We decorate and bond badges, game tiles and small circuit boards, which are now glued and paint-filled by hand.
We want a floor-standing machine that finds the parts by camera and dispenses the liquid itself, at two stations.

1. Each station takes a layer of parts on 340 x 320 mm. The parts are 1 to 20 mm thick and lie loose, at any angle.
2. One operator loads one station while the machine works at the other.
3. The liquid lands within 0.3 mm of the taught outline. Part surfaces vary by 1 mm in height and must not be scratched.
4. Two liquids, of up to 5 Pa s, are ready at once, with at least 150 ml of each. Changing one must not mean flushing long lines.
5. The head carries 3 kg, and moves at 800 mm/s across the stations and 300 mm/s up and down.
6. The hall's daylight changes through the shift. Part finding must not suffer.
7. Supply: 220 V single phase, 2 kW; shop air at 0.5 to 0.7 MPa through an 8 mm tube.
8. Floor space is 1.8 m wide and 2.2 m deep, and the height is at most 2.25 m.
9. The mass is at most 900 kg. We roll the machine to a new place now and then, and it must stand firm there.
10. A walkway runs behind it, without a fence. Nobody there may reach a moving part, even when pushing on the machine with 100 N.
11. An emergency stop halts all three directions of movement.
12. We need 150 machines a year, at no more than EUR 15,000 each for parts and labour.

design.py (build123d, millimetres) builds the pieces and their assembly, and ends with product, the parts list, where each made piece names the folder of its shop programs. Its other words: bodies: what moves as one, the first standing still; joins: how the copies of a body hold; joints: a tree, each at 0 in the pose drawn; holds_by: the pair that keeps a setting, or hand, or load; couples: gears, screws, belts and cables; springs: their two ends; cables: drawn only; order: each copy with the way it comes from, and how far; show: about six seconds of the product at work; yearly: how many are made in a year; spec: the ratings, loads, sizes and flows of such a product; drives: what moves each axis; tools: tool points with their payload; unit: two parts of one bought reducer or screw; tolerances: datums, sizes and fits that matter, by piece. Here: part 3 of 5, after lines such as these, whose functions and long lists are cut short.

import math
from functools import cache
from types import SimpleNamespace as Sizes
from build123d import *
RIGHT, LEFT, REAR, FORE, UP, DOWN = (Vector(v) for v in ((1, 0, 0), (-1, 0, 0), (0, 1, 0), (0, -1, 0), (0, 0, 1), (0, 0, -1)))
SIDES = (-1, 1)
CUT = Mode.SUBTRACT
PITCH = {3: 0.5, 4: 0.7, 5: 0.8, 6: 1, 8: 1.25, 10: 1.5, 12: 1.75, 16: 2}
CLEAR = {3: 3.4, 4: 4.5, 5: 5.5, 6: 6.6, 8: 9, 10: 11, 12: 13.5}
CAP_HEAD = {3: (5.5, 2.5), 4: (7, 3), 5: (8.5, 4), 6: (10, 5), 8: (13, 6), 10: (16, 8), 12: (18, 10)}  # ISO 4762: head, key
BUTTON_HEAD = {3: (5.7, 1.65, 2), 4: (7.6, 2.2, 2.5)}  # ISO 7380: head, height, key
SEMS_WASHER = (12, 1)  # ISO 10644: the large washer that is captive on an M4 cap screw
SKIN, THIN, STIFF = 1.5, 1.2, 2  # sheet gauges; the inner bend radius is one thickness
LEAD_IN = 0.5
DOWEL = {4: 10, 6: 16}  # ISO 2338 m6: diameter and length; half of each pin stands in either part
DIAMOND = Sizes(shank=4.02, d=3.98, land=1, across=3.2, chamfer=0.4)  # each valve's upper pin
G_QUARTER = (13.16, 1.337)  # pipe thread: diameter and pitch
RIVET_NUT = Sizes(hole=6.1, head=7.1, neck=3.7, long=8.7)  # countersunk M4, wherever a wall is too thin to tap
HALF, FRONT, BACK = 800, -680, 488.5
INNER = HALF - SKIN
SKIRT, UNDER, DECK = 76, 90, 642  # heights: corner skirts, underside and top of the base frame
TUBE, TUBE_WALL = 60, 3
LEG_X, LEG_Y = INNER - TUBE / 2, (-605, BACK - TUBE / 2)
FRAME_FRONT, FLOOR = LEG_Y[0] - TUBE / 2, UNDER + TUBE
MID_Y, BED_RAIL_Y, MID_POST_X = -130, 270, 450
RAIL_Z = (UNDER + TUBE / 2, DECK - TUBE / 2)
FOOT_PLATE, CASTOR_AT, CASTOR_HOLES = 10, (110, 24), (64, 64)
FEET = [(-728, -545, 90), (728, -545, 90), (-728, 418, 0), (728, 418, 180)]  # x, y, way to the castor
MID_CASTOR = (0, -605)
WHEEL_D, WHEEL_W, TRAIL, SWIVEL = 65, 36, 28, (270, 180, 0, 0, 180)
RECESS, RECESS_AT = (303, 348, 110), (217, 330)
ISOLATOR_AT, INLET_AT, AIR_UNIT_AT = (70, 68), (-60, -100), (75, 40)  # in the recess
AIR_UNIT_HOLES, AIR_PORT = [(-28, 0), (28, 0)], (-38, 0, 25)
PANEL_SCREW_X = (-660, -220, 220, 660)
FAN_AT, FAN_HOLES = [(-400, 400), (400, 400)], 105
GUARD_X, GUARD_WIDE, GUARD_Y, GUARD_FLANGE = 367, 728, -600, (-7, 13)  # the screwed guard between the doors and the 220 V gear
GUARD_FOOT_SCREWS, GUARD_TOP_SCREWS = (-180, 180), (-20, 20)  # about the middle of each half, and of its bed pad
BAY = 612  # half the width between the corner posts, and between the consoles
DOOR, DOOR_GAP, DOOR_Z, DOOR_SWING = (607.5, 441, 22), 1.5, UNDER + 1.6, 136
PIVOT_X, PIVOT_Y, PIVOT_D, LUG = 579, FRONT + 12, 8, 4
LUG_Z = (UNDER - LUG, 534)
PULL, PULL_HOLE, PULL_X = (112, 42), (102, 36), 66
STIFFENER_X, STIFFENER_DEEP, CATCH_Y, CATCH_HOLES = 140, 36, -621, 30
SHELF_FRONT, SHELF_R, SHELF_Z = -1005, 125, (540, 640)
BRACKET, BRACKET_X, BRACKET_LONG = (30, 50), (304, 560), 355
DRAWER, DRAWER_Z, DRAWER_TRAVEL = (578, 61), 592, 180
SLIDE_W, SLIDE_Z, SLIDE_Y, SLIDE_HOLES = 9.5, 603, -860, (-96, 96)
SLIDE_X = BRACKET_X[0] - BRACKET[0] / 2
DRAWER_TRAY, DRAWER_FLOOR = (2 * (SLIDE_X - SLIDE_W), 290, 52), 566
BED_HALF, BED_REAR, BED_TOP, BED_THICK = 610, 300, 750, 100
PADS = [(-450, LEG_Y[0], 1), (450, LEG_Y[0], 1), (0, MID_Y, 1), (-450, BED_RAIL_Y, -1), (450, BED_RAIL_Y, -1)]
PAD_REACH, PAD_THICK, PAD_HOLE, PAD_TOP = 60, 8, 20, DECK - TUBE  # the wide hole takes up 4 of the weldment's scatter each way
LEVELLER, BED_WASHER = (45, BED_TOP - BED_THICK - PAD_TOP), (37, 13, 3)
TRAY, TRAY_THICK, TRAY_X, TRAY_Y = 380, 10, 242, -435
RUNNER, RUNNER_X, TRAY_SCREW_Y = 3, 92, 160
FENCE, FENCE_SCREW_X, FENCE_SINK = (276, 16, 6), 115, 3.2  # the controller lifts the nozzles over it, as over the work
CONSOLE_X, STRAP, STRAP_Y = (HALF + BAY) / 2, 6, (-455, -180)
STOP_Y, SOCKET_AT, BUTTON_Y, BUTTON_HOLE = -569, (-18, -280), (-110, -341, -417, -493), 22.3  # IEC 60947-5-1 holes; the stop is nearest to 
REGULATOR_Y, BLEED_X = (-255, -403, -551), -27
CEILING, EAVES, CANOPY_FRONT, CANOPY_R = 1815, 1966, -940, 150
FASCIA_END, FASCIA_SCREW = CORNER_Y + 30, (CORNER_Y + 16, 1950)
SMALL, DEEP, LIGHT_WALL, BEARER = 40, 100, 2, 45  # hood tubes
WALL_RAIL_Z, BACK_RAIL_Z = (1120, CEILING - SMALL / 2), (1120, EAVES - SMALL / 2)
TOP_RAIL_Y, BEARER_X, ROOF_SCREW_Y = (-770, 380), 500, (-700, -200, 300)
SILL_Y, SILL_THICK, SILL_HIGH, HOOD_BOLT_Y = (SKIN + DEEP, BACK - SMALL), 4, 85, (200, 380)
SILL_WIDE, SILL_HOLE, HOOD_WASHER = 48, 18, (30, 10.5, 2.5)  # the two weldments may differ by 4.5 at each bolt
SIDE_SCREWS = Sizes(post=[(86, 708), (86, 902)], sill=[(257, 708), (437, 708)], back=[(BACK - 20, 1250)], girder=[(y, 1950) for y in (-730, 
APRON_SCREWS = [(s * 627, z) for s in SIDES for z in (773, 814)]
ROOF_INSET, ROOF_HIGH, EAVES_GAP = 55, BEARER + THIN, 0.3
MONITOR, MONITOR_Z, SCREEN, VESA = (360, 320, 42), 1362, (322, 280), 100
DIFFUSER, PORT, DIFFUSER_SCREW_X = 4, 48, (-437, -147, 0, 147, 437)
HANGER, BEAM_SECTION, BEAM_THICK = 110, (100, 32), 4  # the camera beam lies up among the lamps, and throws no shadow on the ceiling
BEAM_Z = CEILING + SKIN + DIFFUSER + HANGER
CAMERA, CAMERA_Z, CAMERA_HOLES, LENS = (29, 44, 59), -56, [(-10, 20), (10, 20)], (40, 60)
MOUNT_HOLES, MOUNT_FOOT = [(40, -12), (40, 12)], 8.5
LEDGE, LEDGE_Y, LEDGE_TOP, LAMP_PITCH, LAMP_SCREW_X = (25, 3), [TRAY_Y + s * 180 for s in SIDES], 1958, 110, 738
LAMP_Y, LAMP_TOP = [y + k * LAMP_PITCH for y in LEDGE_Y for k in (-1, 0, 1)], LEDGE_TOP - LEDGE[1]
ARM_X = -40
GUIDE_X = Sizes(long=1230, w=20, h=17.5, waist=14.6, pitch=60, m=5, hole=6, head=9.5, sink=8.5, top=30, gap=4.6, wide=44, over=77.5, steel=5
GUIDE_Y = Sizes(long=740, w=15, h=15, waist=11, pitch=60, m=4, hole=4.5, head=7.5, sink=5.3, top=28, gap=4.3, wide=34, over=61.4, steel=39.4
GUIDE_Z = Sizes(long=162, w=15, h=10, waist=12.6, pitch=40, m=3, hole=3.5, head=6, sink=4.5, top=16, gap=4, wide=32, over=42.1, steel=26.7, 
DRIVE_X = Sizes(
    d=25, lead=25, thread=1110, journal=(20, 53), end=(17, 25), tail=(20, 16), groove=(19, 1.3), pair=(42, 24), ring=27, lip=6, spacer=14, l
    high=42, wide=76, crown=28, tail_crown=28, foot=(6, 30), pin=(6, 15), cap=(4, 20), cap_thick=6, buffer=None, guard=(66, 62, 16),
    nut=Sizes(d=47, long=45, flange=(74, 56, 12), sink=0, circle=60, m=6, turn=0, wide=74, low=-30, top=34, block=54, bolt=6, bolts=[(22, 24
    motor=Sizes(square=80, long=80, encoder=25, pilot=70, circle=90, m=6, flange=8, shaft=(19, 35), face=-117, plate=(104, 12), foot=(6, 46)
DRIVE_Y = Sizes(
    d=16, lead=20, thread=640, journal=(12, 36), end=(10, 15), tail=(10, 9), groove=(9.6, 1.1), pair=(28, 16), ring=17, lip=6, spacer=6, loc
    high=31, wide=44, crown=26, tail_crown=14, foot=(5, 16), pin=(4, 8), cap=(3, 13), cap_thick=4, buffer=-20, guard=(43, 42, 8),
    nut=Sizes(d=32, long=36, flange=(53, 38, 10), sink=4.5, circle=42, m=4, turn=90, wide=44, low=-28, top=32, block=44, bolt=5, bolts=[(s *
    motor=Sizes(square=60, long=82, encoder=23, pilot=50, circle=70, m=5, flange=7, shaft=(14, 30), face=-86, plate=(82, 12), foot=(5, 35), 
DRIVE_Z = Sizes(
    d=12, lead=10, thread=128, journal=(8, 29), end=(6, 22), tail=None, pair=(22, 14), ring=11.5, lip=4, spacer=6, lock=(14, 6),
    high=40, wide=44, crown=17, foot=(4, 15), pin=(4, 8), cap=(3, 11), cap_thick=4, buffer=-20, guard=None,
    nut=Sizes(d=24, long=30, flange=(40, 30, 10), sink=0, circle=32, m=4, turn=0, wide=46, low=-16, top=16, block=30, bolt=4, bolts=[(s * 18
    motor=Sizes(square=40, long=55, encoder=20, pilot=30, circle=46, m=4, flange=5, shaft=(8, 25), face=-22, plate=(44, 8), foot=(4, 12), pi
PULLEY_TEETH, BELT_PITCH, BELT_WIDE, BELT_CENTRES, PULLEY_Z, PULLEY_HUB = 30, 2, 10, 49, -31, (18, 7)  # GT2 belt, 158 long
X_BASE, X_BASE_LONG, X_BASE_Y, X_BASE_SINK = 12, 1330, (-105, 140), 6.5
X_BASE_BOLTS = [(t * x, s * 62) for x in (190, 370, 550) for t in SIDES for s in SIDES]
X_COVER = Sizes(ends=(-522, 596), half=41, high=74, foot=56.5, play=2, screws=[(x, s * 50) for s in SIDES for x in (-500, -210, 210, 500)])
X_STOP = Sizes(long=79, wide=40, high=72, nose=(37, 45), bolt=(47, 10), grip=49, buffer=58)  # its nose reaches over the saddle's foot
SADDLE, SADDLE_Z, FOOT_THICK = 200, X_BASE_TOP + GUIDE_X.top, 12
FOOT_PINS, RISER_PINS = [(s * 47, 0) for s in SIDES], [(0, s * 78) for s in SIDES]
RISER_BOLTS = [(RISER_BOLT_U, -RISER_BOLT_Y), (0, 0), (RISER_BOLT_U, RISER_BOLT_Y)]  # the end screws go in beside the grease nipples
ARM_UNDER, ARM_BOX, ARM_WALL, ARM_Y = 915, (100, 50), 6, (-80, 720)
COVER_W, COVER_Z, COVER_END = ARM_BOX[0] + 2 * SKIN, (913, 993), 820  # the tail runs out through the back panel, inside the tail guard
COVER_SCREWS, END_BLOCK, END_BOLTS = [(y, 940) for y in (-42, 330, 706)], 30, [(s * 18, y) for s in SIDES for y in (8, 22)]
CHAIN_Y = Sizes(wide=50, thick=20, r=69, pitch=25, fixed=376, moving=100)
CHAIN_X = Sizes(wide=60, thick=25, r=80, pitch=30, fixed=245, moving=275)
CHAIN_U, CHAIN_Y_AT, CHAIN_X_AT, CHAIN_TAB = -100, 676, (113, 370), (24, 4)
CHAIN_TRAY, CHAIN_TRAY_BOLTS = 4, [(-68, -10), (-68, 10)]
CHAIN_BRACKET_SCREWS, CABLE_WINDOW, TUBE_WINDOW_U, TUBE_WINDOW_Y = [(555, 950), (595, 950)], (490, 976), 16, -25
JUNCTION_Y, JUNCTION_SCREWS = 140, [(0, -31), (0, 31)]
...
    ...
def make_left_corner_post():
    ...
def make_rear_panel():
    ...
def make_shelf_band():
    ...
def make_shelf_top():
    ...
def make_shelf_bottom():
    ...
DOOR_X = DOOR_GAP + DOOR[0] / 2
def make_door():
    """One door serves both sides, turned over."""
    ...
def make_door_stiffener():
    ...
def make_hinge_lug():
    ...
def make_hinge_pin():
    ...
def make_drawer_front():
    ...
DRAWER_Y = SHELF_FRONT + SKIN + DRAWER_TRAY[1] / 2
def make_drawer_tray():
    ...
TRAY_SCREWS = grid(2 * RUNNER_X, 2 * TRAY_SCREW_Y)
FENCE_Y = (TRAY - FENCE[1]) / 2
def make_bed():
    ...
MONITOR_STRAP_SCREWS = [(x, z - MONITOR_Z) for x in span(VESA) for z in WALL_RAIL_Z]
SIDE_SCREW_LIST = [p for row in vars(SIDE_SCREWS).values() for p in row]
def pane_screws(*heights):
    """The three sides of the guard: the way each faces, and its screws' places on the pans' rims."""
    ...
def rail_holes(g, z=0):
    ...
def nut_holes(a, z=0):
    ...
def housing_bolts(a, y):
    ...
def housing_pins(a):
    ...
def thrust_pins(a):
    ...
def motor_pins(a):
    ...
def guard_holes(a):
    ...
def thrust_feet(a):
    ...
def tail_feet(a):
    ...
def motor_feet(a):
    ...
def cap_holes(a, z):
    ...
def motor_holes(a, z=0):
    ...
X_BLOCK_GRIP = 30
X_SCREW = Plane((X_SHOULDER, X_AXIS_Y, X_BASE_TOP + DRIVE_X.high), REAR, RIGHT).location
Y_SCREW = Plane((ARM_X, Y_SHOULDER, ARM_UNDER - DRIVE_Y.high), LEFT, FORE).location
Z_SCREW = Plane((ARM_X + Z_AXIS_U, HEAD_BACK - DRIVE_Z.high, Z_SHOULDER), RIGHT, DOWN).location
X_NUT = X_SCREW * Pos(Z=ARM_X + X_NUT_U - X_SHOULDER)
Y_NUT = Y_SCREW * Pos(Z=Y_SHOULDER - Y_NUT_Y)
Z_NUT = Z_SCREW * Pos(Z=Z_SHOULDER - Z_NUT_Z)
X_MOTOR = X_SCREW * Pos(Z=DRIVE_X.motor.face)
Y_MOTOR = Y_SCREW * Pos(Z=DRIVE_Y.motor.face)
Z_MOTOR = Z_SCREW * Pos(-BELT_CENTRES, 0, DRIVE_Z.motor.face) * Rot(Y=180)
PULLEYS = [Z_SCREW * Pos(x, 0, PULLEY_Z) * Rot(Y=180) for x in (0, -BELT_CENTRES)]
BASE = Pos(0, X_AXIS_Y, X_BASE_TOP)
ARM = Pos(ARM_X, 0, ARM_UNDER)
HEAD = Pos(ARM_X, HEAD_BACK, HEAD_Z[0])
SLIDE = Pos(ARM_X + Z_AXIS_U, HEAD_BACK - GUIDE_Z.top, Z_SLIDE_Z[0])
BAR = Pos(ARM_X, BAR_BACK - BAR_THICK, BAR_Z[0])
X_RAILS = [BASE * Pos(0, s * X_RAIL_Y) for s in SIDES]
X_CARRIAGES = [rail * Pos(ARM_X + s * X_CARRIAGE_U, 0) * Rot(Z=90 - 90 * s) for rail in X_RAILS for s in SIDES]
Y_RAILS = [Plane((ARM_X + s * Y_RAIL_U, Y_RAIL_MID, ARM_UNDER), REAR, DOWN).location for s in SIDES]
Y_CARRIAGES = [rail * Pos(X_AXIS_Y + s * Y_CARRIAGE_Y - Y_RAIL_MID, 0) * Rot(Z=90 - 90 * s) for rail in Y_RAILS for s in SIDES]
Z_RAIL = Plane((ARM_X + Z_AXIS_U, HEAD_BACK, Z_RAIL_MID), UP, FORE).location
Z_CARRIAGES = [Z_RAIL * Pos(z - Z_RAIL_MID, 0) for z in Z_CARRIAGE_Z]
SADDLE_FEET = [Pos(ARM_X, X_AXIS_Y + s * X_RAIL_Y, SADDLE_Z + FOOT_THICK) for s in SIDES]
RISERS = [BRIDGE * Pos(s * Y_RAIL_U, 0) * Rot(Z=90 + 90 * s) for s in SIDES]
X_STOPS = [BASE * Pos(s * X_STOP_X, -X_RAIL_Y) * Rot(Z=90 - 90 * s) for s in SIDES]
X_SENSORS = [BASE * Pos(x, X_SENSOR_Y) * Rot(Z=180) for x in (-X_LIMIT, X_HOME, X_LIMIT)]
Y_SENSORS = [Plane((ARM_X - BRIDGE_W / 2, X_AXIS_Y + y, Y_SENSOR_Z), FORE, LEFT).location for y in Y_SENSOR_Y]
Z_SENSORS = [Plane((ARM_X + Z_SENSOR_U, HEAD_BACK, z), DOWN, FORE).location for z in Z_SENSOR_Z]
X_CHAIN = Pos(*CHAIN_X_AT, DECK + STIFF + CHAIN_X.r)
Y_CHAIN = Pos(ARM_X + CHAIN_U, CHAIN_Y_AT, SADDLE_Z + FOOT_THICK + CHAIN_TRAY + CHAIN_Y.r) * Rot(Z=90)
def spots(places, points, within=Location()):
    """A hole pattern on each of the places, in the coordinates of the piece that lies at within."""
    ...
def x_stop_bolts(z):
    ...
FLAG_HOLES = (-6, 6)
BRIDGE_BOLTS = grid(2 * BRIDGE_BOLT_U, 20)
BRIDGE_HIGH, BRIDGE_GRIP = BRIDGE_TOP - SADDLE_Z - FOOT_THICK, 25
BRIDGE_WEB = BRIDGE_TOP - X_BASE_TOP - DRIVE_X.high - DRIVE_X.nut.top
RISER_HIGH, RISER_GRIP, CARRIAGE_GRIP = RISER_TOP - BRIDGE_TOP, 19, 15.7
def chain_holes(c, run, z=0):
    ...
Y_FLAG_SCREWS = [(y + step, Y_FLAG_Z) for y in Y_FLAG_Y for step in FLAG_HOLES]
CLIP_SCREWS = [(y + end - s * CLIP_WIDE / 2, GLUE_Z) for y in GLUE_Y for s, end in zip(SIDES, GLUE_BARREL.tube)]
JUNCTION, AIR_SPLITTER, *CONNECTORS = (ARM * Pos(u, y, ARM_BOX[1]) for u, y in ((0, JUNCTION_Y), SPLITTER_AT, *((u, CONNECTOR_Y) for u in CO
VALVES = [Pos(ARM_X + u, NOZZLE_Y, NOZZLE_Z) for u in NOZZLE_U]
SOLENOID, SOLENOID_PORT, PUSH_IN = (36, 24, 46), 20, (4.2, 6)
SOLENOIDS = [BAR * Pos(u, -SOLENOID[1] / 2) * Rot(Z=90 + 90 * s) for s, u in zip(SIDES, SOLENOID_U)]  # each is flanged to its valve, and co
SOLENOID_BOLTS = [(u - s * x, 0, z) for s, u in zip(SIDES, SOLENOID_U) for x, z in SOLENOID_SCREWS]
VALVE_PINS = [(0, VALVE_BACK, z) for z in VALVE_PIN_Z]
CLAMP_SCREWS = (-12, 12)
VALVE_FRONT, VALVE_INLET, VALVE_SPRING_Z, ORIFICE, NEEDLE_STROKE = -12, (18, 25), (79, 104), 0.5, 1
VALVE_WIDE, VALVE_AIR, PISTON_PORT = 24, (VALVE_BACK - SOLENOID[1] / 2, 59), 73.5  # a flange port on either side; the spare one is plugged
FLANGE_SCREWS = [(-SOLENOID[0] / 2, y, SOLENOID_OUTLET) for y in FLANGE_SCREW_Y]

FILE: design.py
def make_air_inlet():  # G1/4, for an 8 mm tube
    with BuildPart() as part:
        prism(hexagon(16), "z", (0, 5.5))
        lathe((0, -7), (G_QUARTER[0], -7), (G_QUARTER[0], 0), (13.8, 0), (13.8, 21), (0, 21))
        disc(6, -7, 21, CUT)
        disc(8, 2.5, 21, CUT)
    return part.part


def make_junction_box():
    with BuildPart() as part:
        block(26, 74, (0, 2))
        prism(oblong(26, 50, 2), "z", (0, 20))
        holes(JUNCTION_SCREWS, UP, CLEAR[3], 2)
    return part.part


def make_height_sensor():
    with BuildPart() as part:
        prism(oblong(26, (-SOLENOID[1], 0), 2), "z", (0, 72))
        block(14, (-18, -6), (0, 1), CUT)
        holes([(x, 0, z - BAR_Z[0]) for x, z in GAUGE_SCREWS], FORE, CLEAR[3], SOLENOID[1])
    return part.part


# ================================================================ bought: optics and controls
def make_monitor():
    with BuildPart() as part:
        prism(oblong(*MONITOR[:2], 2), "y", (-MONITOR[2], 0))
        block(SCREEN[0], (-MONITOR[2], 3 - MONITOR[2]), SCREEN[1], CUT)
        chamfer(part.edges().group_by(Axis.Y)[0], 1)
        block(SCREEN[0] + 10, (-MONITOR[2], 1.5 - MONITOR[2]), SCREEN[1] + 10, CUT)  # the bezel steps down to the screen
        block(SCREEN[0] + 11, (3 - MONITOR[2], 6 - MONITOR[2]), SCREEN[1] + 11, CUT)
        holes([(MONITOR[0] / 2 - 9, -MONITOR[2], z) for z in range(-125, -64, 15)], REAR, 7, 0.8)
        holes([(x, 0, z) for x, z, _ in grid(VESA, VESA)], FORE, 4, 8)
    return part.part


def make_screen():
    with BuildPart() as part:
        block(SCREEN[0] + 8, (3 - MONITOR[2], 6 - MONITOR[2]), SCREEN[1] + 8)
    return part.part


def make_camera():
    with BuildPart() as part:
        prism(oblong(*CAMERA[:2], 2), "z", (0, CAMERA[2]))
        disc(25.4, 0, 8, CUT)  # C-mount
        block(14, 16, (CAMERA[2], CAMERA[2] + 4))
        holes([(CAMERA[0] / 2, y, z) for y, z in CAMERA_HOLES], LEFT, 3, 5)
    return part.part


def make_lens():
    """Focus and iris are set and locked on the bench, at the height of the trays."""
    d, long = LENS
    with BuildPart() as part:
        lathe((0, 4), (25.4, 4), (25.4, 0), (29, 0), (29, -4), (d, -6), (d, -20), (d - 2, -20), (d - 2, -24), (d, -24), (d, -long), (d - 4, -long), (d - 6, 3 - long), (0, 3 - long))
    return part.part


def make_light_bar():
    with BuildPart() as part:
        block(2 * LAMP_SCREW_X + 14, 30, (0, 3))
        prism(oblong(30, (-12, 3), 2), "x", 2 * LAMP_SCREW_X - 40)
        holes([(s * LAMP_SCREW_X, 0) for s in SIDES], UP, 4, 3)
    return part.part


def panel_front(*corners):
    """The front of a 22 mm panel device, on its threaded barrel."""
    with BuildPart() as part:
        lathe((0, -13), (22, -13), (22, 0), *corners)
    return part.part


def make_button():
    return panel_front((29.5, 0), (29.5, 10), (27, 12), (23, 12), (23, 10), (22, 10), (22, 13), (0, 13))


def make_stop_collar():
    return panel_front((60, 0), (60, 1.5), (29.5, 1.5), (29.5, 11), (0, 11))


def make_stop_head():
    with BuildPart() as part:
        lathe((0, 11), (28, 11), (28, 17), (40, 19), (40, 31, 3), (0, 32))
    return part.part


def make_socket():
    return panel_front((28, 0), (28, 3), (18, 3), (18, -6), (0, -6))


def make_isolator_knob():
    with BuildPart() as part:
        add(panel_front((44, 0), (44, 8), (38, 10), (38, 18), (0, 18)))
        prism(oblong(10, 40, 3), "z", (18, 34))
    return part.part


def make_contacts(wide, long, deep):
    """The fixing ring and the terminal block behind a panel."""
    with BuildPart() as part:
        disc(29, -SKIN - 14, -SKIN)
        prism(oblong(wide, long, 2), "z", (-deep, -SKIN - 14))
        disc(22, -14.5, -SKIN, CUT)
    return part.part


def make_regulator():
    with BuildPart() as part:
        prism(oblong(28, 40, 4), "z", (-55, 0))
        disc(16, 0, 10)
        disc(6, 10, 23)
    return part.part


def make_regulator_knob():
    with BuildPart() as part:
        lathe((0, 24), (6, 24), (6, 17), (26, 17), (28, 18), (28, 26), (26, 27), (0, 27))
        with Locations((0, 0, 22)), PolarLocations(14.4, 20):
            Cylinder(1, 10, mode=CUT)
    return part.part


def make_bleed_valve():
    with BuildPart() as part:
        disc(8, -16, 0)
        prism(hexagon(12), "z", (0, 4))
        disc(9, 4, 9)
    return part.part


def unit_screws(u):
    return [(0, -2, s * (u.size[1] / 2 + 8)) for s in SIDES]


def make_unit(u):
    """A cased unit on its mounting flange, with vents and two plug-in terminals."""
    wide, high, deep = u.size
    with BuildPart() as part:
        block(wide, (-2, 0), high + 28)
        prism(oblong(wide, high, 2), "y", (-deep, 0))
        for s in SIDES:
            block(wide - 16, (-deep - 10, -deep), (s * (high / 2 - 26), s * (high / 2 - 6)))
        with Locations(*((0, 0, z) for z in (-8, 0, 8))):
            block(wide - 16, (-deep, 2 - deep), 3, CUT)
        holes(unit_screws(u), REAR, CLEAR[4], 2)
    return part.part


def make_din_rail():  # EN 60715, 35 x 7.5
    with BuildPart() as part:
        block(DIN_LONG, (-7.5, 0), 27)
        block(DIN_LONG, (-7.5, -6.5), 35)
        block(DIN_LONG, (-7.5, -1), 25, CUT)
        holes([(x, 0, 0) for x in DIN_SCREW_X], FORE, CLEAR[4], 1)
    return part.part


def make_din_module(name):
    _, wide, deep = DIN_MODULES[name]
    with BuildPart() as part:
        block(wide, (-deep + 20, -4), 82)
        block(wide, (-deep, -4), 45)
        block(wide, (-7.5, -6.4), 35.2, CUT)
        block(wide, (-7.5, 0), 34, CUT)
    return part.part


def make_fan():
    with BuildPart() as part:
        prism(oblong(120, 120, 6), "z", (0, 25))
        disc(116, 0, 25, CUT)
        disc(42, 0, 3)
        block(118, 6, (0, 3))
        block(6, 118, (0, 3))
        holes(grid(FAN_HOLES, FAN_HOLES), UP, 4, 25)
    return part.part


def make_impeller():
    with BuildPart() as part:
        disc(42, 3, 24)
        with Locations((0, 0, 14)), PolarLocations(37, 7):
            Box(38, 22, 1.2, rotation=(40, 0, 0))
    return part.part


def make_air_unit():
    """Filter, regulator, gauge, relief valve and dump valve; its back lies on z = 0 and y is up."""
    with BuildPart() as part:
        prism(oblong(76, 40, 4), "z", (0, 46))
        pegs([(-12, 0, 25)], FORE, 36, 105)
        pegs([(-12, 0, 25)], REAR, 30, 62)
        block((12, 34), (20, 55), (12, 38))
        block((-26, 2), 28, (46, 52))  # gauge
        pegs([(23, 0, 25)], FORE, 14, 48)  # relief valve
        disc(20, -12, 0)
        holes(AIR_UNIT_HOLES, UP, 4, 10)
        holes([AIR_PORT], RIGHT, G_QUARTER[0], 9)
    return part.part


def make_keyboard():
    with BuildPart() as part:
        prism(oblong(430, 130, 6), "z", (0, 16))
        with Locations((0, 0, 18)), GridLocations(1, 20, 1, 6):
            Box(410, 17, 4)
    return part.part


def make_backplate():
    points = [(4, x, z + dz) for u in UNITS.values() for x, z in u.at for _, _, dz in unit_screws(u)]
    points += [(4, DIN_AT[0] + x, DIN_AT[1]) for x in DIN_SCREW_X] + [(4, *EARTH_AT)] + [(CLEAR[5], x, z) for x, z in BACKPLATE_SCREWS]
    points += [(4, EARTH_BAR_AT[0], EARTH_BAR_AT[1] + z) for z in span(EARTH_BAR_HOLES)]
    points += [(3, BOARD_AT[0] + x, BOARD_AT[1] + z) for x, z, _ in grid(*BOARD_HOLES)]
    with BuildPart() as part:
        prism(oblong(*BACKPLATE, 5), "y", (0, BACKPLATE_THICK))
        for d, x, z in points:
            holes([(x, 0, z - BACKPLATE_Z)], REAR, d, BACKPLATE_THICK)
        for x, z in BACKPLATE_WINDOWS:
            prism(Pos(x, z - BACKPLATE_Z) * oblong(*WINDOW.backplate), "y", (0, BACKPLATE_THICK), CUT)
    return part.part


def make_output_board():
    with BuildPart() as part:
        block(BOARD[0], BOARD[1], (0, BOARD[2]))
        holes(grid(*BOARD_HOLES), UP, 3.2, BOARD[2])
    return part.part


# ================================================================ bought: hardware
CASTOR_TOP = UNDER - FOOT_PLATE


def make_foot():
    with BuildPart() as part:
        lathe((0, 9), (95, 9), (95, 20), (40, 36), (16, 36), (16, 125), (0, 125))
        prism(hexagon(24), "z", (36, 46))
    return part.part


def make_foot_pad():
    with BuildPart() as part:
        lathe((0, 0), (94, 0, 3), (94, 9), (0, 9))
    return part.part


def make_castor_top():
    with BuildPart() as part:
        prism(oblong(84, 84, 8), "z", (-4, 0))
        disc(54, -10, -4)
        holes(grid(*CASTOR_HOLES), DOWN, CLEAR[8], 4)
    return part.part


def make_castor_fork():
    axle = WHEEL_D / 2 - CASTOR_TOP
    with BuildPart() as part:
        prism(outline((-24, -10), (26, -10), (TRAIL + 14, axle - 12, 8), (TRAIL - 12, axle - 12, 8)), "y", WHEEL_W + 8)
        block(200, WHEEL_W + 2, (-CASTOR_TOP, -13), CUT)
        pegs([(TRAIL, -WHEEL_W / 2 - 7, axle)], REAR, 10, WHEEL_W + 14)
        for s in SIDES:  # the axle's head and nut
            prism(Pos(TRAIL, axle) * hexagon(16), "y", (s * (WHEEL_W / 2 + 4), s * (WHEEL_W / 2 + 9)))
    return part.part


def make_castor_wheel():
    with BuildPart() as part:
        lathe((10.1, -WHEEL_W / 2), (WHEEL_D, -WHEEL_W / 2, 6), (WHEEL_D, WHEEL_W / 2, 6), (10.1, WHEEL_W / 2))
    return part.part


PULL_END = 9


def make_pull():
    """Snap-in flush pull; its rim lies on z = 0."""
    long, wide = (s - 0.4 for s in PULL_HOLE)
    with BuildPart() as part:
        block(PULL[0] - 2 * PULL_END, PULL[1], (0, 2))
        prism(oblong(long, wide, 1.5), "z", (-15, 0))
        prism(outline((-wide / 2 - 0.7, -SKIN - 0.1), (wide / 2 + 0.7, -SKIN - 0.1), (wide / 2, -7), (-wide / 2, -7)), "x", 30)
        block(PULL[0] - 2 * PULL_END - 3, wide - 3, (-13.5, 2), CUT)
    return part.part


def make_pull_end():
    with BuildPart() as part:
        prism(oblong((PULL[0] / 2 - PULL_END, PULL[0] / 2), PULL[1], 1), "z", (0, 2.5))
    return part.part


CATCH_FACE = FRONT + SKIN + STIFFENER_DEEP


def make_catch():
    with BuildPart() as part:
        block(46, (CATCH_FACE - CATCH_Y, -7), (0, 14))
        block(46, (-7, 7), (0, 3))
        holes([(s * CATCH_HOLES / 2, 0) for s in SIDES], UP, CLEAR[4], 3)
    return part.part


def make_slide_outer():
    with BuildPart() as part:
        block((-8, 0), 250, 27)
        block((-8, -1.2), (-125, 123), 24.6, CUT)
        holes([(0, y, 0) for y in SLIDE_HOLES], LEFT, CLEAR[4], 1.2)
    return part.part


def make_slide_inner():
    with BuildPart() as part:
        block((-SLIDE_W, -4), (-125, 123), 16)
        block((-7.5, -4), (-125, 123), 24.4)
        holes([(0, y, 0) for y in SLIDE_HOLES], LEFT, 4, SLIDE_W)
    return part.part


def make_nut(m, flats, high):
    with BuildPart() as part:
        prism(hexagon(flats), "z", (0, high))
        disc(m, 0, high, CUT)
    return part.part


def make_rivet_nut():  # the collar that folds up behind the wall is left out
    n = RIVET_NUT
    with BuildPart() as part:
        lathe((4, -n.long), (n.hole - 0.2, -n.long), (n.hole - 0.2, -n.neck), (n.hole, -n.neck), (n.hole, -LEAD_IN), (n.head, 0), (4.7, 0), (4.7, -n.neck), (4, -n.neck))
    return part.part


def make_edging(window, sheet):
    """A rubber channel round the edge of a cable window."""
    a, b, r = window
    with BuildPart() as part:
        prism(oblong(a, b, r), "z", (0, sheet))
        for lip in ((-1, 0), (sheet, sheet + 1)):
            prism(oblong(a + 5, b + 5, r + 2.5), "z", lip)
        prism(oblong(a - 2, b - 2, r - 1), "z", (-1, sheet + 1), CUT)
    return part.part


def make_notch_edging(notch):
    """The same channel round a notch, which is open at y = 0."""
    a, b, r = notch
    with BuildPart() as part:
        add(make_edging((a, 2 * b, r), SKIN))
        block(2 * a, (-2 * b, 0), (-1, SKIN + 1), CUT)
    return part.part


def make_earth_stud():  # ISO 13918 PT
    with BuildPart() as part:
        disc(5.5, 0, 1)
        disc(4, 1, 8)
    return part.part


def make_earth_bar():
    with BuildPart() as part:
        block(12, (-8, 0), EARTH_BAR_HOLES + 12)
        holes([(0, 0, z) for z in span(EARTH_BAR_HOLES)], FORE, CLEAR[4], 8)
        holes([(0, -8, z) for z in EARTH_WAYS], REAR, 4.5, 1)
    return part.part


def make_standoff(m, flats, long):
    with BuildPart() as part:
        prism(hexagon(flats), "z", (0, long))
        disc(m, -6, 0)
        disc(m, long - 7, long, CUT)
    return part.part


def make_dowel(d):
    long, c = DOWEL[d], d / 10
    with BuildPart() as part:
        lathe((0, 0), (d - 2 * c, 0), (d, c), (d, long - c), (d - 2 * c, long), (0, long))
    return part.part


def make_diamond_pin():
    """Its free half bears on two lands across x, so that it takes up the scatter in the spacing of a valve's holes."""
    long, shank, d, c = DOWEL[4], DIAMOND.shank, DIAMOND.d, DIAMOND.chamfer
    with BuildPart() as part:
        lathe((0, 0), (shank - 2 * c, 0), (shank, c), (shank, long / 2), (d, long / 2), (d, long - c), (d - 2 * c, long), (0, long))
        for s in SIDES:
            relief = outline((-d / 2, s * DIAMOND.land / 2), (0, s * DIAMOND.across / 2), (d / 2, s * DIAMOND.land / 2), (d / 2, s * d), (-d / 2, s * d))
            prism(relief, "z", (long / 2, long), CUT)
    return part.part


def make_leveller():
    """A fine-threaded sleeve in its base, under a spherical washer; the bed's bolt goes through it and locks it."""
    d, high = LEVELLER
    with BuildPart() as part:
        lathe((PAD_HOLE, 0), (d, 0), (d, 36), (30, 36), (30, 44), (d, 44), (d, high - 10), (d - 4, high - 9), (d, high - 8), (d, high), (PAD_HOLE, high))
        with Locations((0, 0, 44)), PolarLocations(d / 2, 4):  # for a hook spanner
            block(5, 6, (0, 14), CUT)
    return part.part


def make_earth_tag():
    with BuildPart() as part:
        disc(9, 0, 1)
        block(5, (-16, 0), (0, 1))
        disc(4.3, 0, 1, CUT)
    return part.part


@cache
def make_screw(size):
    kind, thread = size.split()
    m, long = (int(n) for n in thread[1:].split("x"))
    with BuildPart() as part:
        shank = [(0, -long), (m - PITCH[m], -long), (m, PITCH[m] / 2 - long), (m, 0)]
        if kind in ("Cap", "Sems"):
            (head, key), high = CAP_HEAD[m], m
            lathe(*shank, (head, 0), (head, 0.9 * m), (0.9 * head, m), (0, m))
            if kind == "Sems":
                disc(SEMS_WASHER[0], -SEMS_WASHER[1], 0)
        elif kind == "Button":
            head, high, key = BUTTON_HEAD[m]
            lathe(*shank, (head, 0), (head, 0.2 * high), (0.8 * head, 0.6 * high), (0.45 * head, high), (0, high))
        else:
            high, key = 0, m / 2
            lathe(*shank, (0, 0))
        prism(hexagon(key), "z", (high - 0.35 * m, high), CUT)
    return part.part


# ================================================================ places
def facing(point, way, across=None):
    return Plane(point, x_dir=across, z_dir=way).location


FOOT_PLATES = [Pos(x, y, UNDER - FOOT_PLATE / 2) * Rot(Z=turn) * Rot(X=180 * (x > 0)) for x, y, turn in FEET]
CASTORS = [Pos((plate * Pos(*CASTOR_AT)).position + DOWN * (FOOT_PLATE / 2)) for plate in FOOT_PLATES] + [Pos(*MID_CASTOR, CASTOR_TOP)]
FORKS = [Pos(castor.position) * Rot(Z=turn) for castor, turn in zip(CASTORS, SWIVEL)]
DOOR_MID = DOOR_Z + DOOR[1] / 2
PULLS = [facing((s * PULL_X, FRONT, DOOR_MID), FORE, UP) for s in SIDES] + [facing((0, SHELF_FRONT, DRAWER_Z), FORE, RIGHT)]
DRAWER_SLIDES = [Pos(s * SLIDE_X, SLIDE_Y, SLIDE_Z) * Rot(Y=90 - 90 * s) for s in SIDES]
NICHE = facing((RECESS[2] - INNER, *RECESS_AT), LEFT, FORE)
ISOLATOR = NICHE * facing((SKIN - RECESS[0] / 2, *ISOLATOR_AT), RIGHT, DOWN)
INLET, AIR_UNIT = NICHE * Pos(*INLET_AT, SKIN), NICHE * Pos(*AIR_UNIT_AT, SKIN)
FANS = [facing((x, BACK, z), FORE, RIGHT) for x, z in FAN_AT]
PANEL_Y = MID_Y - TUBE / 2 - BACKPLATE_THICK
ON_PANEL = {name: [Pos(x, PANEL_Y, z) for x, z in u.at] for name, u in UNITS.items()}
ON_RAIL = {name: Pos(x, PANEL_Y, DIN_AT[1]) for name, (x, _, _) in DIN_MODULES.items()}
OUTPUT_BOARD = facing((BOARD_AT[0], PANEL_Y - STANDOFF, BOARD_AT[1]), FORE, RIGHT)
TRAY_TOP = BED_TOP + RUNNER + TRAY_THICK
TRAYS = [Pos(s * TRAY_X, TRAY_Y, TRAY_TOP) for s in SIDES]
CAMERA_MOUNTS = [Pos(s * TRAY_X, TRAY_Y, BEAM_Z + BEAM_THICK) for s in SIDES]
MONITOR_BACK = Pos(0, SKIN + SMALL, MONITOR_Z)
STOP, USB = Pos(CONSOLE_X, STOP_Y, BED_TOP), Pos(CONSOLE_X + SOCKET_AT[0], SOCKET_AT[1], BED_TOP)
BUTTONS = [Pos(CONSOLE_X, y, BED_TOP) for y in BUTTON_Y]
REGULATORS = [Pos(-CONSOLE_X, y, BED_TOP - SKIN) for y in REGULATOR_Y]
X_FLAG = SADDLE_FEET[1] * Pos(0, GUIDE_X.wide / 2, -FOOT_THICK / 2)
Z_FLAG = SLIDE * Pos(-Z_SLIDE[0] / 2, 0, Z_FLAG_Z - Z_SLIDE_Z[0])
Z_STOP = HEAD * Pos(Z_AXIS_U, 0)
MAST = BAR * Pos(MAST_U, BAR_THICK / 2, BAR_Z[1] - BAR_Z[0])
FLOW_CONTROLS = [facing((ARM_X + s * COVER_W / 2, y, z), RIGHT * s, REAR * s) for s in SIDES for y, z in HEAD_FITTINGS]
ELBOWS = [place * facing((-SOLENOID[0] / 2, 0, SOLENOID_PORT), LEFT, FORE) for place in SOLENOIDS]
X_BUFFERS = [stop * facing((0, 0, X_STOP.buffer), LEFT) for stop in X_STOPS]
Y_BUFFERS = [Y_SCREW * Pos(0, DRIVE_Y.buffer, DRIVE_Y.lip), Y_SCREW * facing((0, DRIVE_Y.buffer, DRIVE_Y.thread - 6), DOWN)]
BUFFERS = [Z_SCREW * Pos(0, DRIVE_Z.buffer, DRIVE_Z.lip)] + [Z_STOP * Pos(x, y, -Z_STOP_STEP) for x, y in Z_BUFFERS]
GLUE_BARRELS = [facing((ARM_X + GLUE_U, y, GLUE_Z), REAR, LEFT) for y in GLUE_Y]
BARREL_CLIPS = [facing((ARM_X + COVER_W / 2, y, z), RIGHT, REAR) for y, z in CLIP_SCREWS]
LEVELLERS = [Pos(x, y + way * PAD_REACH, PAD_TOP) for x, y, way in PADS]
CHAIN_NUTS = spots(X_CHAIN, chain_holes(CHAIN_X, CHAIN_X.fixed, -CHAIN_X.r - STIFF)) + spots(Y_CHAIN, chain_holes(CHAIN_Y, CHAIN_Y.moving, CHAIN_Y.r - CHAIN_Y.thick - STIFF))
PLUGS = [valve * facing((-s * VALVE_WIDE / 2, *VALVE_AIR), LEFT * s) for s, valve in zip(SIDES, VALVES)]
# Earth points, kept free of coating: screws in the backplate, X base and beam; studs on the base frame, hood and doors
EARTH_STUDS = [facing((-MID_POST_X, MID_Y - TUBE / 2, 560), FORE, RIGHT), facing((SMALL - INNER, BACK - SMALL / 2, 700), RIGHT, REAR)] + [facing((s * 560, FRONT + SKIN, DOOR_MID), REAR, LEFT) for s in SIDES]
EARTH_TAGS = [facing((EARTH_AT[0], PANEL_Y, EARTH_AT[1]), FORE, RIGHT), BASE * Pos(*BASE_EARTH), ARM * Pos(*BEAM_EARTH, ARM_BOX[1])] + [stud * Pos(Z=1) for stud in EARTH_STUDS]
EARTH_BAR = Pos(EARTH_BAR_AT[0], PANEL_Y, EARTH_BAR_AT[1])
TAIL_PANS = [Pos(0, TAIL_FRONT, z) * Rot(Y=90 + 90 * s) for s, z in zip(SIDES, TAIL_Z)]
# Each rivet nut: the copy that it is set in, its place, and the side its head is on
RIVET_NUTS = [("Front rail-1", (x, y, FLOOR), UP) for x, y in CATCH_SCREWS + GUARD_SCREWS] + [("Apron-1", (x, SKIN, z), FORE) for x, z in APRON_SCREWS]
for k, s in enumerate(SIDES):
    for host, way, points in (
        ("Shelf bracket", LEFT * s, [(s * SLIDE_X, SLIDE_Y + y, SLIDE_Z) for y in SLIDE_HOLES]),
        ("Mid post", FORE, [(x, MID_Y - TUBE / 2, z) for x, z in BACKPLATE_SCREWS if s * x > 0]),
        ("Rear rail", REAR, [(x, BACK, RAIL_Z[k]) for x in PANEL_SCREW_X]),
        ("Front post", RIGHT * s, [(s * INNER, y, z) for y, z in SIDE_SCREWS.post]),
        ("Back post", RIGHT * s, [(s * INNER, y, z) for y, z in SIDE_SCREWS.back]),
        ("Girder", RIGHT * s, [(s * INNER, y, z) for y, z in (FASCIA_SCREW, *SIDE_SCREWS.girder)]),
        ("Wall rail", REAR, [(x, SKIN + SMALL, WALL_RAIL_Z[k]) for x in span(VESA)]),
        ("Back rail", REAR, [(x, BACK, BACK_RAIL_Z[k]) for x in PANEL_SCREW_X]),
        ("Roof bearer", UP, [(s * BEARER_X, y, EAVES + BEARER) for y in ROOF_SCREW_Y]),
    ):
        RIVET_NUTS += [(f"{host}-{k + 1}", p, way) for p in points]
PANE_SCREW_Z = [z - s * TAIL_PAN.rivet for s, z in zip(SIDES, TAIL_Z)]
for k, z in enumerate(PANE_SCREW_Z, 1):
    RIVET_NUTS += [(f"Tail guard pan-{k}", p, way) for way, points in pane_screws(z).values() for p in spots(Pos(Y=TAIL_FRONT), points)]


def lifted(points, way, by):
    return [Vector(p) + way * by for p in points]

def drive_fixings(axis, a, screw, nut, motor, back, sizes):
    return {
        f"{axis} nut": (sizes[0], back, -a.nut.sink, spots(nut, nut_holes(a, -a.nut.flange[2]))),
        f"{axis} cap": (sizes[1], back, a.cap_thick, spots(screw, cap_holes(a, -a.pair[1]))),
        f"{axis} motor": (sizes[2], back if a.tail else -back, a.motor.flange, spots(motor, motor_holes(a))),
    }


# Each set of screws: size, the side its heads are on, how far the heads bear from the points, and the points.
# Every screw of the gantry and the castors goes in with medium thread locker.
FIXINGS = {
    "castors": ("Cap M8x12", DOWN, 4, spots(CASTORS, grid(*CASTOR_HOLES))),
    "catches": ("Button M4x12", UP, THIN + 3, [(x, y, FLOOR) for x, y in CATCH_SCREWS]),
    "guard feet": ("Button M4x12", UP, 2 * THIN, [(x, y, FLOOR) for x, y in GUARD_SCREWS]),
    "guard tops": ("Button M4x8", DOWN, PAD_THICK + THIN, [(x + dx, GUARD_Y, PAD_TOP) for x, _, _ in PADS[:2] for dx in GUARD_TOP_SCREWS]),
    "outer slide left": ("Button M4x10", RIGHT, 1.2, [(-SLIDE_X, SLIDE_Y + y, SLIDE_Z) for y in SLIDE_HOLES]),
    "outer slide right": ("Button M4x10", LEFT, 1.2, [(SLIDE_X, SLIDE_Y + y, SLIDE_Z) for y in SLIDE_HOLES]),
    "inner slide left": ("Button M4x6", RIGHT, SLIDE_W + SKIN, [(-SLIDE_X, SLIDE_Y + y, SLIDE_Z) for y in SLIDE_HOLES]),
    "inner slide right": ("Button M4x6", LEFT, SLIDE_W + SKIN, [(SLIDE_X, SLIDE_Y + y, SLIDE_Z) for y in SLIDE_HOLES]),
    "air unit": ("Button M4x8", RIGHT, SKIN, spots(AIR_UNIT, AIR_UNIT_HOLES)),
    "units": ("Cap M4x6", FORE, 0, [p for name, u in UNITS.items() for p in spots(ON_PANEL[name], unit_screws(u))]),
    "DIN rail": ("Button M4x6", FORE, 1, [(DIN_AT[0] + x, PANEL_Y, DIN_AT[1]) for x in DIN_SCREW_X]),
    "earth": ("Cap M4x6", FORE, 1.5, [EARTH_TAGS[0].position]),
    "base earth": ("Cap M4x8", UP, 1.5, [EARTH_TAGS[1].position]),
    "beam earth": ("Cap M4x8", UP, 1.5, [EARTH_TAGS[2].position]),
    "earth bar": ("Cap M4x12", FORE, 8, spots(EARTH_BAR, [(0, 0, z) for z in span(EARTH_BAR_HOLES)])),
    "board": ("Button M3x6", FORE, BOARD[2], spots(OUTPUT_BOARD, grid(*BOARD_HOLES))),
    "backplate": ("Cap M4x12", FORE, 0, [(x, PANEL_Y, z) for x, z in BACKPLATE_SCREWS]),
    "fans": ("Button M4x10", REAR, THIN, spots(FANS, grid(FAN_HOLES, FAN_HOLES))),
    "rear panel": ("Button M4x10", REAR, THIN, [(x, BACK, RAIL_Z[0]) for x in PANEL_SCREW_X]),
    "bed": ("Cap M12x100", DOWN, PAD_THICK + BED_WASHER[2], [place.position for place in LEVELLERS]),
    "trays": ("Cap M6x20", UP, -6.5, spots(TRAYS, TRAY_SCREWS)),
    "fences": ("Cap M3x10", UP, FENCE[2] - FENCE_SINK, spots(TRAYS, [(s * FENCE_SCREW_X, FENCE_Y) for s in SIDES])),
    "consoles": ("Cap M6x70", DOWN, TUBE, [(s * LEG_X, y, DECK) for s in SIDES for y in STRAP_Y]),
    "hood": ("Cap M10x80", UP, SILL_THICK + HOOD_WASHER[2], [(s * LEG_X, y, DECK) for s in SIDES for y in HOOD_BOLT_Y]),
    "apron": ("Button M4x10", FORE, 0, [(x, 0, z) for x, z in APRON_SCREWS]),
    "left side": ("Button M4x10", LEFT, HALF, [(0, y, z) for y, z in (*SIDE_SCREW_LIST, FASCIA_SCREW)]),
    "right side": ("Button M4x10", RIGHT, HALF, [(0, y, z) for y, z in (*SIDE_SCREW_LIST, FASCIA_SCREW)]),
    "back panel": ("Button M4x10", REAR, THIN, [(x, BACK, BACK_RAIL_Z[1]) for x in PANEL_SCREW_X]),
    "tail guard": ("Sems M4x16", REAR, SKIN + SEMS_WASHER[1], [(x, TAIL_FRONT, z) for x in PANEL_SCREW_X for z in TAIL_SCREW_Z]),
    # The pane's screws go in dry, to 0.5 N m
    **{f"pane {side}": ("Sems M4x16", way, PANE.thick + SEMS_WASHER[1], spots(Pos(Y=TAIL_FRONT), points)) for side, (way, points) in pane_screws(*PANE_SCREW_Z).items()},
    "roof": ("Button M4x10", UP, ROOF_HIGH, [(s * BEARER_X, y, EAVES) for s in SIDES for y in ROOF_SCREW_Y]),
    "ceiling": ("Button M4x10", DOWN, HANGER + DIFFUSER, [(x, TRAY_Y, BEAM_Z) for x in DIFFUSER_SCREW_X]),
    "monitor": ("Button M4x8", REAR, STIFF, spots(MONITOR_BACK, [(x, 0, z) for x, z, _ in grid(VESA, VESA)])),
    "monitor strap": ("Button M4x10", REAR, STIFF, spots(MONITOR_BACK, [(x, 0, z) for x, z in MONITOR_STRAP_SCREWS])),
    **{f"camera {k}": ("Cap M3x12", RIGHT, 8, spots(mount, [(CAMERA[0] / 2, y, CAMERA_Z + z) for y, z in CAMERA_HOLES])) for k, mount in enumerate(CAMERA_MOUNTS, 1)},
    "camera mounts": ("Cap M3x12", UP, MOUNT_FOOT, spots(CAMERA_MOUNTS, MOUNT_HOLES)),
    "lights": ("Button M3x8", DOWN, 3, [(s * LAMP_SCREW_X, y, LAMP_TOP) for s in SIDES for y in LAMP_Y]),
    "X base": ("Cap M6x16", UP, -X_BASE_SINK, spots(BASE, X_BASE_BOLTS)),
    "X rails": ("Cap M5x20", UP, GUIDE_X.h - GUIDE_X.sink, spots(X_RAILS, rail_holes(GUIDE_X))),
    "X thrust": ("Cap M6x40", UP, X_BLOCK_GRIP, spots(X_SCREW, thrust_feet(DRIVE_X))),
    "X tail": ("Cap M6x40", UP, X_BLOCK_GRIP, spots(X_SCREW, tail_feet(DRIVE_X))),
    "X guard": ("Button M3x8", UP, SKIN, spots(X_SCREW, guard_holes(DRIVE_X))),
    "screw covers": ("Button M4x8", UP, SKIN, spots(BASE, X_COVER.screws)),
    "X plate": ("Cap M6x16", DOWN, X_BASE - X_BASE_SINK, spots(X_MOTOR, motor_feet(DRIVE_X))),
    "X stops": ("Cap M8x60", UP, 0, spots(X_STOPS, x_stop_bolts(X_STOP.grip))),
    "X sensors": ("Cap M3x10", UP, 4, spots(X_SENSORS, SENSOR_HOLES)),
    "X chain foot": ("Cap M4x12", UP, CHAIN_TAB[1], spots(X_CHAIN, chain_holes(CHAIN_X, CHAIN_X.fixed, -CHAIN_X.r))),
    **drive_fixings("X", DRIVE_X, X_SCREW, X_NUT, X_MOTOR, LEFT, ("Cap M6x20", "Cap M4x12", "Cap M6x20")),
    "saddle feet": ("Cap M5x12", UP, FOOT_THICK - 5.3, spots(X_CARRIAGES, grid(*GUIDE_X.holes, GUIDE_X.top))),
    "bridge": ("Cap M6x35", UP, BRIDGE_GRIP, spots(SADDLE_FEET, BRIDGE_BOLTS)),
    "X housing": ("Cap M6x20", UP, BRIDGE_WEB - 6.5, spots(X_NUT, housing_bolts(DRIVE_X, DRIVE_X.nut.top))),
    "Y housing": ("Cap M5x16", DOWN, BRIDGE_WEB - 6, spots(Y_NUT, housing_bolts(DRIVE_Y, DRIVE_Y.nut.top))),
    "risers": ("Cap M6x30", UP, RISER_GRIP, spots(RISERS, RISER_BOLTS)),
    "left carriages": ("Cap M4x20", DOWN, CARRIAGE_GRIP, spots(Y_CARRIAGES[:2], grid(*GUIDE_Y.holes, GUIDE_Y.top))),
    "right carriages": ("Cap M4x20", DOWN, CARRIAGE_GRIP, spots(Y_CARRIAGES[2:], grid(*GUIDE_Y.holes, GUIDE_Y.top))),
    "X flag": ("Button M3x8", REAR, SKIN, spots(X_FLAG, [(x, 0) for x in FLAG_HOLES])),
    "Y sensors": ("Cap M3x10", LEFT, 4, spots(Y_SENSORS, SENSOR_HOLES)),
    "chain tray": ("Cap M4x12", UP, CHAIN_TRAY, spots(SADDLE_FEET[1], CHAIN_TRAY_BOLTS)),
    "X chain head": ("Cap M4x8", UP, CHAIN_TRAY, spots(X_CHAIN, chain_holes(CHAIN_X, CHAIN_X.moving, CHAIN_X.r))),
    "Y chain foot": ("Button M4x8", UP, CHAIN_TAB[1], spots(Y_CHAIN, chain_holes(CHAIN_Y, CHAIN_Y.fixed, -CHAIN_Y.r))),
    "Y chain head": ("Button M4x12", UP, CHAIN_TAB[1], spots(Y_CHAIN, chain_holes(CHAIN_Y, CHAIN_Y.moving, CHAIN_Y.r - CHAIN_Y.thick))),
    "Y rails": ("Cap M4x16", DOWN, GUIDE_Y.h - GUIDE_Y.sink, spots(Y_RAILS, rail_holes(GUIDE_Y))),
    "Y thrust": ("Cap M5x16", UP, ARM_WALL, spots(Y_SCREW, thrust_feet(DRIVE_Y))),
    "Y tail": ("Cap M5x16", UP, ARM_WALL, spots(Y_SCREW, tail_feet(DRIVE_Y))),
    "Y guard": ("Button M3x8", DOWN, SKIN, spots(Y_SCREW, guard_holes(DRIVE_Y))),
    "Y plate": ("Cap M5x16", UP, ARM_WALL, spots(Y_MOTOR, motor_feet(DRIVE_Y))),
    **drive_fixings("Y", DRIVE_Y, Y_SCREW, Y_NUT, Y_MOTOR, REAR, ("Cap M4x12", "Cap M3x10", "Cap M5x16")),
    "end block": ("Cap M5x16", DOWN, 0, [(ARM_X + u, ARM_Y[0] + y, ARM_UNDER) for u, y in END_BOLTS]),
    "junctions": ("Button M3x8", UP, 2, spots([JUNCTION, *CONNECTORS], JUNCTION_SCREWS)),
    "splitter": ("Cap M3x25", UP, SPLITTER[2], spots(AIR_SPLITTER, SPLITTER_SCREWS)),
    "barrel clips": ("Button M4x8", RIGHT, CLIP_STRIP, [clip.position for clip in BARREL_CLIPS]),
    "cover left": ("Button M4x8", LEFT, COVER_W / 2, [(ARM_X, y, z) for y, z in COVER_SCREWS]),
    "cover right": ("Button M4x8", RIGHT, COVER_W / 2, [(ARM_X, y, z) for y, z in COVER_SCREWS]),
    "Y flags": ("Button M3x8", LEFT, ARM_BOX[0] / 2 + SKIN, [(ARM_X, y, z) for y, z in Y_FLAG_SCREWS]),
    "chain bracket": ("Button M4x8", LEFT, ARM_BOX[0] / 2 + STIFF, [(ARM_X, y, z) for y, z in CHAIN_BRACKET_SCREWS]),
    "head plate": ("Cap M6x16", FORE, -6.5, [(ARM_X + u, HEAD_BACK, z) for u, z in HEAD_BOLTS]),
    "Z rail": ("Cap M3x12", FORE, GUIDE_Z.h - GUIDE_Z.sink, spots(Z_RAIL, rail_holes(GUIDE_Z))),
    "Z thrust": ("Cap M4x16", REAR, HEAD_PLATE - 4, spots(Z_SCREW, thrust_feet(DRIVE_Z))),
    "Z plate": ("Cap M4x16", REAR, HEAD_PLATE - 4, spots(Z_MOTOR, motor_feet(DRIVE_Z))),
    "Z sensors": ("Cap M3x10", FORE, 4, spots(Z_SENSORS, SENSOR_HOLES)),
    "Z stop": ("Cap M4x25", DOWN, Z_STOP_HIGH, spots(Z_STOP, [(s * Z_STOP_BOLT, HEAD_PLATE / 2) for s in SIDES])),
    **drive_fixings("Z", DRIVE_Z, Z_SCREW, Z_NUT, Z_MOTOR, UP, ("Cap M4x16", "Cap M3x10", "Cap M4x12")),
    "screw pulley": ("Set M3x6", FORE, DRIVE_Z.end[0] / 2 + 5.5, spots(PULLEYS[0], [(0, 0, PULLEY_HUB[1] / 2)])),
    "motor pulley": ("Set M3x6", FORE, DRIVE_Z.motor.shaft[0] / 2 + 5.5, spots(PULLEYS[1], [(0, 0, PULLEY_HUB[1] / 2)])),
    "head cover left": ("Button M3x6", LEFT, COVER_W / 2, [(ARM_X, HEAD_BACK + HEAD_PLATE / 2, z) for z in HEAD_SCREW_Z]),
    "head cover right": ("Button M3x6", RIGHT, COVER_W / 2, [(ARM_X, HEAD_BACK + HEAD_PLATE / 2, z) for z in HEAD_SCREW_Z]),
    "Z slide": ("Cap M3x8", FORE, Z_SLIDE[1] - 3.3, spots(Z_CARRIAGES, grid(*GUIDE_Z.holes, GUIDE_Z.top))),
    "Z housing": ("Cap M4x40", FORE, 0, spots(Z_NUT, housing_bolts(DRIVE_Z, DRIVE_Z.nut.top))),
    "Z flag": ("Button M3x8", LEFT, SKIN, spots(Z_FLAG, [(0, -Z_SLIDE[1] / 2, z) for z in FLAG_HOLES])),
    "valve arm": ("Cap M5x12", REAR, -5, spots(SLIDE, [(s * VALVE_ARM_BOLT, 0, VALVE_ARM_Z - Z_SLIDE_Z[0]) for s in SIDES])),
    "valve bar": ("Cap M5x12", FORE, -5, spots(BAR, [(Z_AXIS_U + s * VALVE_ARM_BOLT, 0, VALVE_ARM_Z - BAR_Z[0]) for s in SIDES])),
    "valves": ("Cap M3x40", FORE, 0, spots(VALVES, [(x, VALVE_FRONT, z) for x, z in VALVE_SCREWS])),
    "solenoids": ("Cap M3x30", FORE, SOLENOID[1], spots(BAR, SOLENOID_BOLTS)),
    "flange 1": ("Cap M3x40", LEFT, -FLANGE_SINK, spots(SOLENOIDS[0], FLANGE_SCREWS)),
    "flange 2": ("Cap M3x40", RIGHT, -FLANGE_SINK, spots(SOLENOIDS[1], FLANGE_SCREWS)),
    "height sensor": ("Cap M3x30", FORE, SOLENOID[1], spots(BAR, [(GAUGE_U + x, 0, z - BAR_Z[0]) for x, z in GAUGE_SCREWS])),
    "lead clamp": ("Cap M3x20", FORE, 14, spots(BAR, [(GAUGE_U + x, 0, CLAMP_Z - BAR_Z[0]) for x in CLAMP_SCREWS])),
    "mast": ("Set M4x16", UP, 8, [MAST.position]),
    "rack": ("Button M4x10", UP, MAST_HIGH + RACK, [MAST.position]),
}
# Each set of dowel pins: diameter, the way they stand out, the piece they are pressed into, and their places on its face
PINS = {
    "X drive": (DRIVE_X.pin[0], UP, "X base-1", spots(X_SCREW, thrust_pins(DRIVE_X)) + spots(X_MOTOR, motor_pins(DRIVE_X))),
    "X housing": (6, UP, "X nut housing-1", spots(X_NUT, housing_pins(DRIVE_X))),
    "front foot": (6, UP, "Saddle foot-1", spots(SADDLE_FEET[0], FOOT_PINS)),
    "rear foot": (6, UP, "Saddle foot-2", spots(SADDLE_FEET[1], FOOT_PINS)),
    "bridge": (6, UP, "Saddle bridge-1", spots(RISERS, RISER_PINS) + spots(Y_NUT, housing_pins(DRIVE_Y))),
    "Y drive": (DRIVE_Y.pin[0], DOWN, "Beam-1", spots(Y_SCREW, thrust_pins(DRIVE_Y)) + spots(Y_MOTOR, motor_pins(DRIVE_Y))),
    "head plate": (4, FORE, "Beam-1", [(ARM_X + u, ARM_Y[0], z) for u, z in HEAD_PINS]),
    "Z drive": (DRIVE_Z.pin[0], FORE, "Head plate-1", spots(Z_SCREW, thrust_pins(DRIVE_Z))),
    "valve arm": (4, FORE, "Z slide-1", spots(SLIDE, [(x, -Z_SLIDE[1], VALVE_ARM_Z - Z_SLIDE_Z[0] + z) for x, z in VALVE_ARM_PINS])),
    "valve bar": (4, FORE, "Valve arm-1", [(ARM_X + Z_AXIS_U + x, BAR_BACK, VALVE_ARM_Z + z) for x, z in VALVE_ARM_PINS]),
    "valves": (4, FORE, "Valve bar-1", spots(VALVES, VALVE_PINS[:1])),
}


def fitted(size):
    """Every screw of one size, in its place."""
    return [facing(p, way) * make_screw(size) for kind, way, grip, points in FIXINGS.values() if kind == size for p in lifted(points, way, grip)]


def pinned(d):
    """Every dowel pin of one diameter, in its place."""
    return each([facing(p, way) for size, way, _, points in PINS.values() if size == d for p in lifted(points, way, -DOWEL[d] / 2)], make_dowel(d))


def each(places, piece):
    return [place * piece for place in places]


if __name__ == "__main__":
    assembly = Compound(children=[
        Pos(Z=BED_TOP) * make_bed(),  # Granite bed-1
        *each([Pos(s * LEG_X, y, UNDER) for y in LEG_Y for s in SIDES], make_leg()),  # Leg
        *each([Pos(s * LEG_X, 0, RAIL_Z[0]) for s in SIDES], make_lower_side_rail()),  # Lower side rail
        *each([Pos(s * LEG_X, 0, RAIL_Z[1]) for s in SIDES], make_upper_side_rail()),  # Upper side rail
        *each([Pos(s * LEG_X, y, DECK - TUBE) for s in SIDES for y in STRAP_Y], make_console_sleeve()),  # Console sleeve
        *each([Pos(s * LEG_X, y, DECK - TUBE) for s in SIDES for y in HOOD_BOLT_Y], make_hood_sleeve()),  # Hood sleeve
        Pos(0, LEG_Y[0], RAIL_Z[0]) * make_front_rail(),  # Front rail-1
        *each([Pos(0, LEG_Y[1], z) for z in RAIL_Z], make_rear_rail()),  # Rear rail
        *each([Pos(0, MID_Y, RAIL_Z[0])] + [Pos(0, y, RAIL_Z[1]) for y in (LEG_Y[0], MID_Y, BED_RAIL_Y)], make_cross_rail()),  # Cross rail
        *each([Pos(s * MID_POST_X, MID_Y, FLOOR) for s in SIDES], make_mid_post()),  # Mid post
        *each([Pos(s * x, FRAME_FRONT, BRACKET_Z) for x in BRACKET_X for s in SIDES], make_shelf_bracket()),  # Shelf bracket
        *each(FOOT_PLATES, make_foot_plate()),  # Foot plate
        CASTORS[4] * make_castor_plate(),  # Castor plate-1
        *each([Pos(x, y, PAD_TOP) * Rot(Z=90 - 90 * way) for x, y, way in PADS], make_bed_pad()),  # Bed pad
        *each(LEVELLERS, make_leveller()),  # Levelling element
        *each([place * Pos(Z=-PAD_THICK - BED_WASHER[2]) for place in LEVELLERS], ring(*BED_WASHER[:2], 0, BED_WASHER[2])),  # Bed washer
        *each([Pos(s * GUARD_X, GUARD_Y, FLOOR + THIN) for s in SIDES], make_switchgear_guard()),  # Switchgear guard
        Pos(Z=FLOOR) * make_floor(),  # Floor-1
        Pos(0, CHAIN_X_AT[1], DECK) * make_rear_deck(),  # Rear deck-1
        facing((-INNER, 0, SKIRT), LEFT, FORE) * make_left_side_panel(),  # Left side panel-1
        facing((INNER, 0, SKIRT), RIGHT, REAR) * make_right_side_panel(),  # Right side panel-1
        NICHE * make_recess(),  # Recess-1
        Pos(-BAY, FRONT, SKIRT) * make_left_corner_post(),  # Left corner post-1
        Pos(BAY, FRONT, SKIRT) * make_right_corner_post(),  # Right corner post-1
        Pos(0, BACK, UNDER) * make_rear_panel(),  # Rear panel-1
        Pos(0, SHELF_FRONT, SHELF_Z[0]) * make_shelf_band(),  # Shelf band-1
        Pos(0, SHELF_FRONT, SHELF_Z[1] - STIFF) * make_shelf_top(),  # Shelf top-1
        Pos(0, SHELF_FRONT, SHELF_Z[0]) * make_shelf_bottom(),  # Shelf bottom-1

        *each([Pos(x, y) for x, y, _ in FEET], make_foot()),  # Levelling foot
        *each([Pos(x, y) for x, y, _ in FEET], make_foot_pad()),  # Foot pad
        *each([Pos(x, y, CASTOR_TOP - 8) for x, y, _ in FEET], make_nut(16, 24, 8)),  # Foot nut
        *each(CASTORS, make_castor_top()),  # Castor top
        *each(FORKS, make_castor_fork()),  # Castor fork
        *each([fork * facing((TRAIL, 0, WHEEL_D / 2 - CASTOR_TOP), REAR) for fork in FORKS], make_castor_wheel()),  # Castor wheel
        *each([facing((s * DOOR_X, FRONT, DOOR_MID), REAR, RIGHT * s) for s in SIDES], make_door()),  # Door
        *each([facing((s * STIFFENER_X, CATCH_FACE, DOOR_MID), FORE, RIGHT) for s in SIDES], make_door_stiffener()),  # Door stiffener
        *each([Pos(s * PIVOT_X, PIVOT_Y, z + LUG / 2) * Rot(Y=90 - 90 * s) for z in LUG_Z for s in SIDES], make_hinge_lug()),  # Hinge lug
        *each([facing((s * PIVOT_X, PIVOT_Y, z), way) for z, way in ((LUG_Z[0], UP), (LUG_Z[1] + LUG, DOWN)) for s in SIDES], make_hinge_pin()),  # Hinge pin
        *each([Pos(s * PIVOT_X, PIVOT_Y, UNDER) for s in SIDES], ring(16, 8.4, 0, 1.6)),  # Hinge washer
        *each([Pos(s * STIFFENER_X, CATCH_Y, FLOOR + THIN) for s in SIDES], make_catch()),  # Magnetic catch
        *each(PULLS, make_pull()),  # Pull
        *each([pull * Rot(Z=turn) for pull in PULLS for turn in (0, 180)], make_pull_end()),  # Pull end
        facing((0, SHELF_FRONT, DRAWER_Z), REAR, RIGHT) * make_drawer_front(),  # Drawer front-1
        Pos(0, DRAWER_Y, DRAWER_FLOOR) * make_drawer_tray(),  # Drawer tray-1
        *each(DRAWER_SLIDES, make_slide_outer()),  # Drawer slide outer
        *each(DRAWER_SLIDES, make_slide_inner()),  # Drawer slide inner
        Pos(0, DRAWER_Y - 50, DRAWER_FLOOR + SKIN) * make_keyboard(),  # Keyboard-1
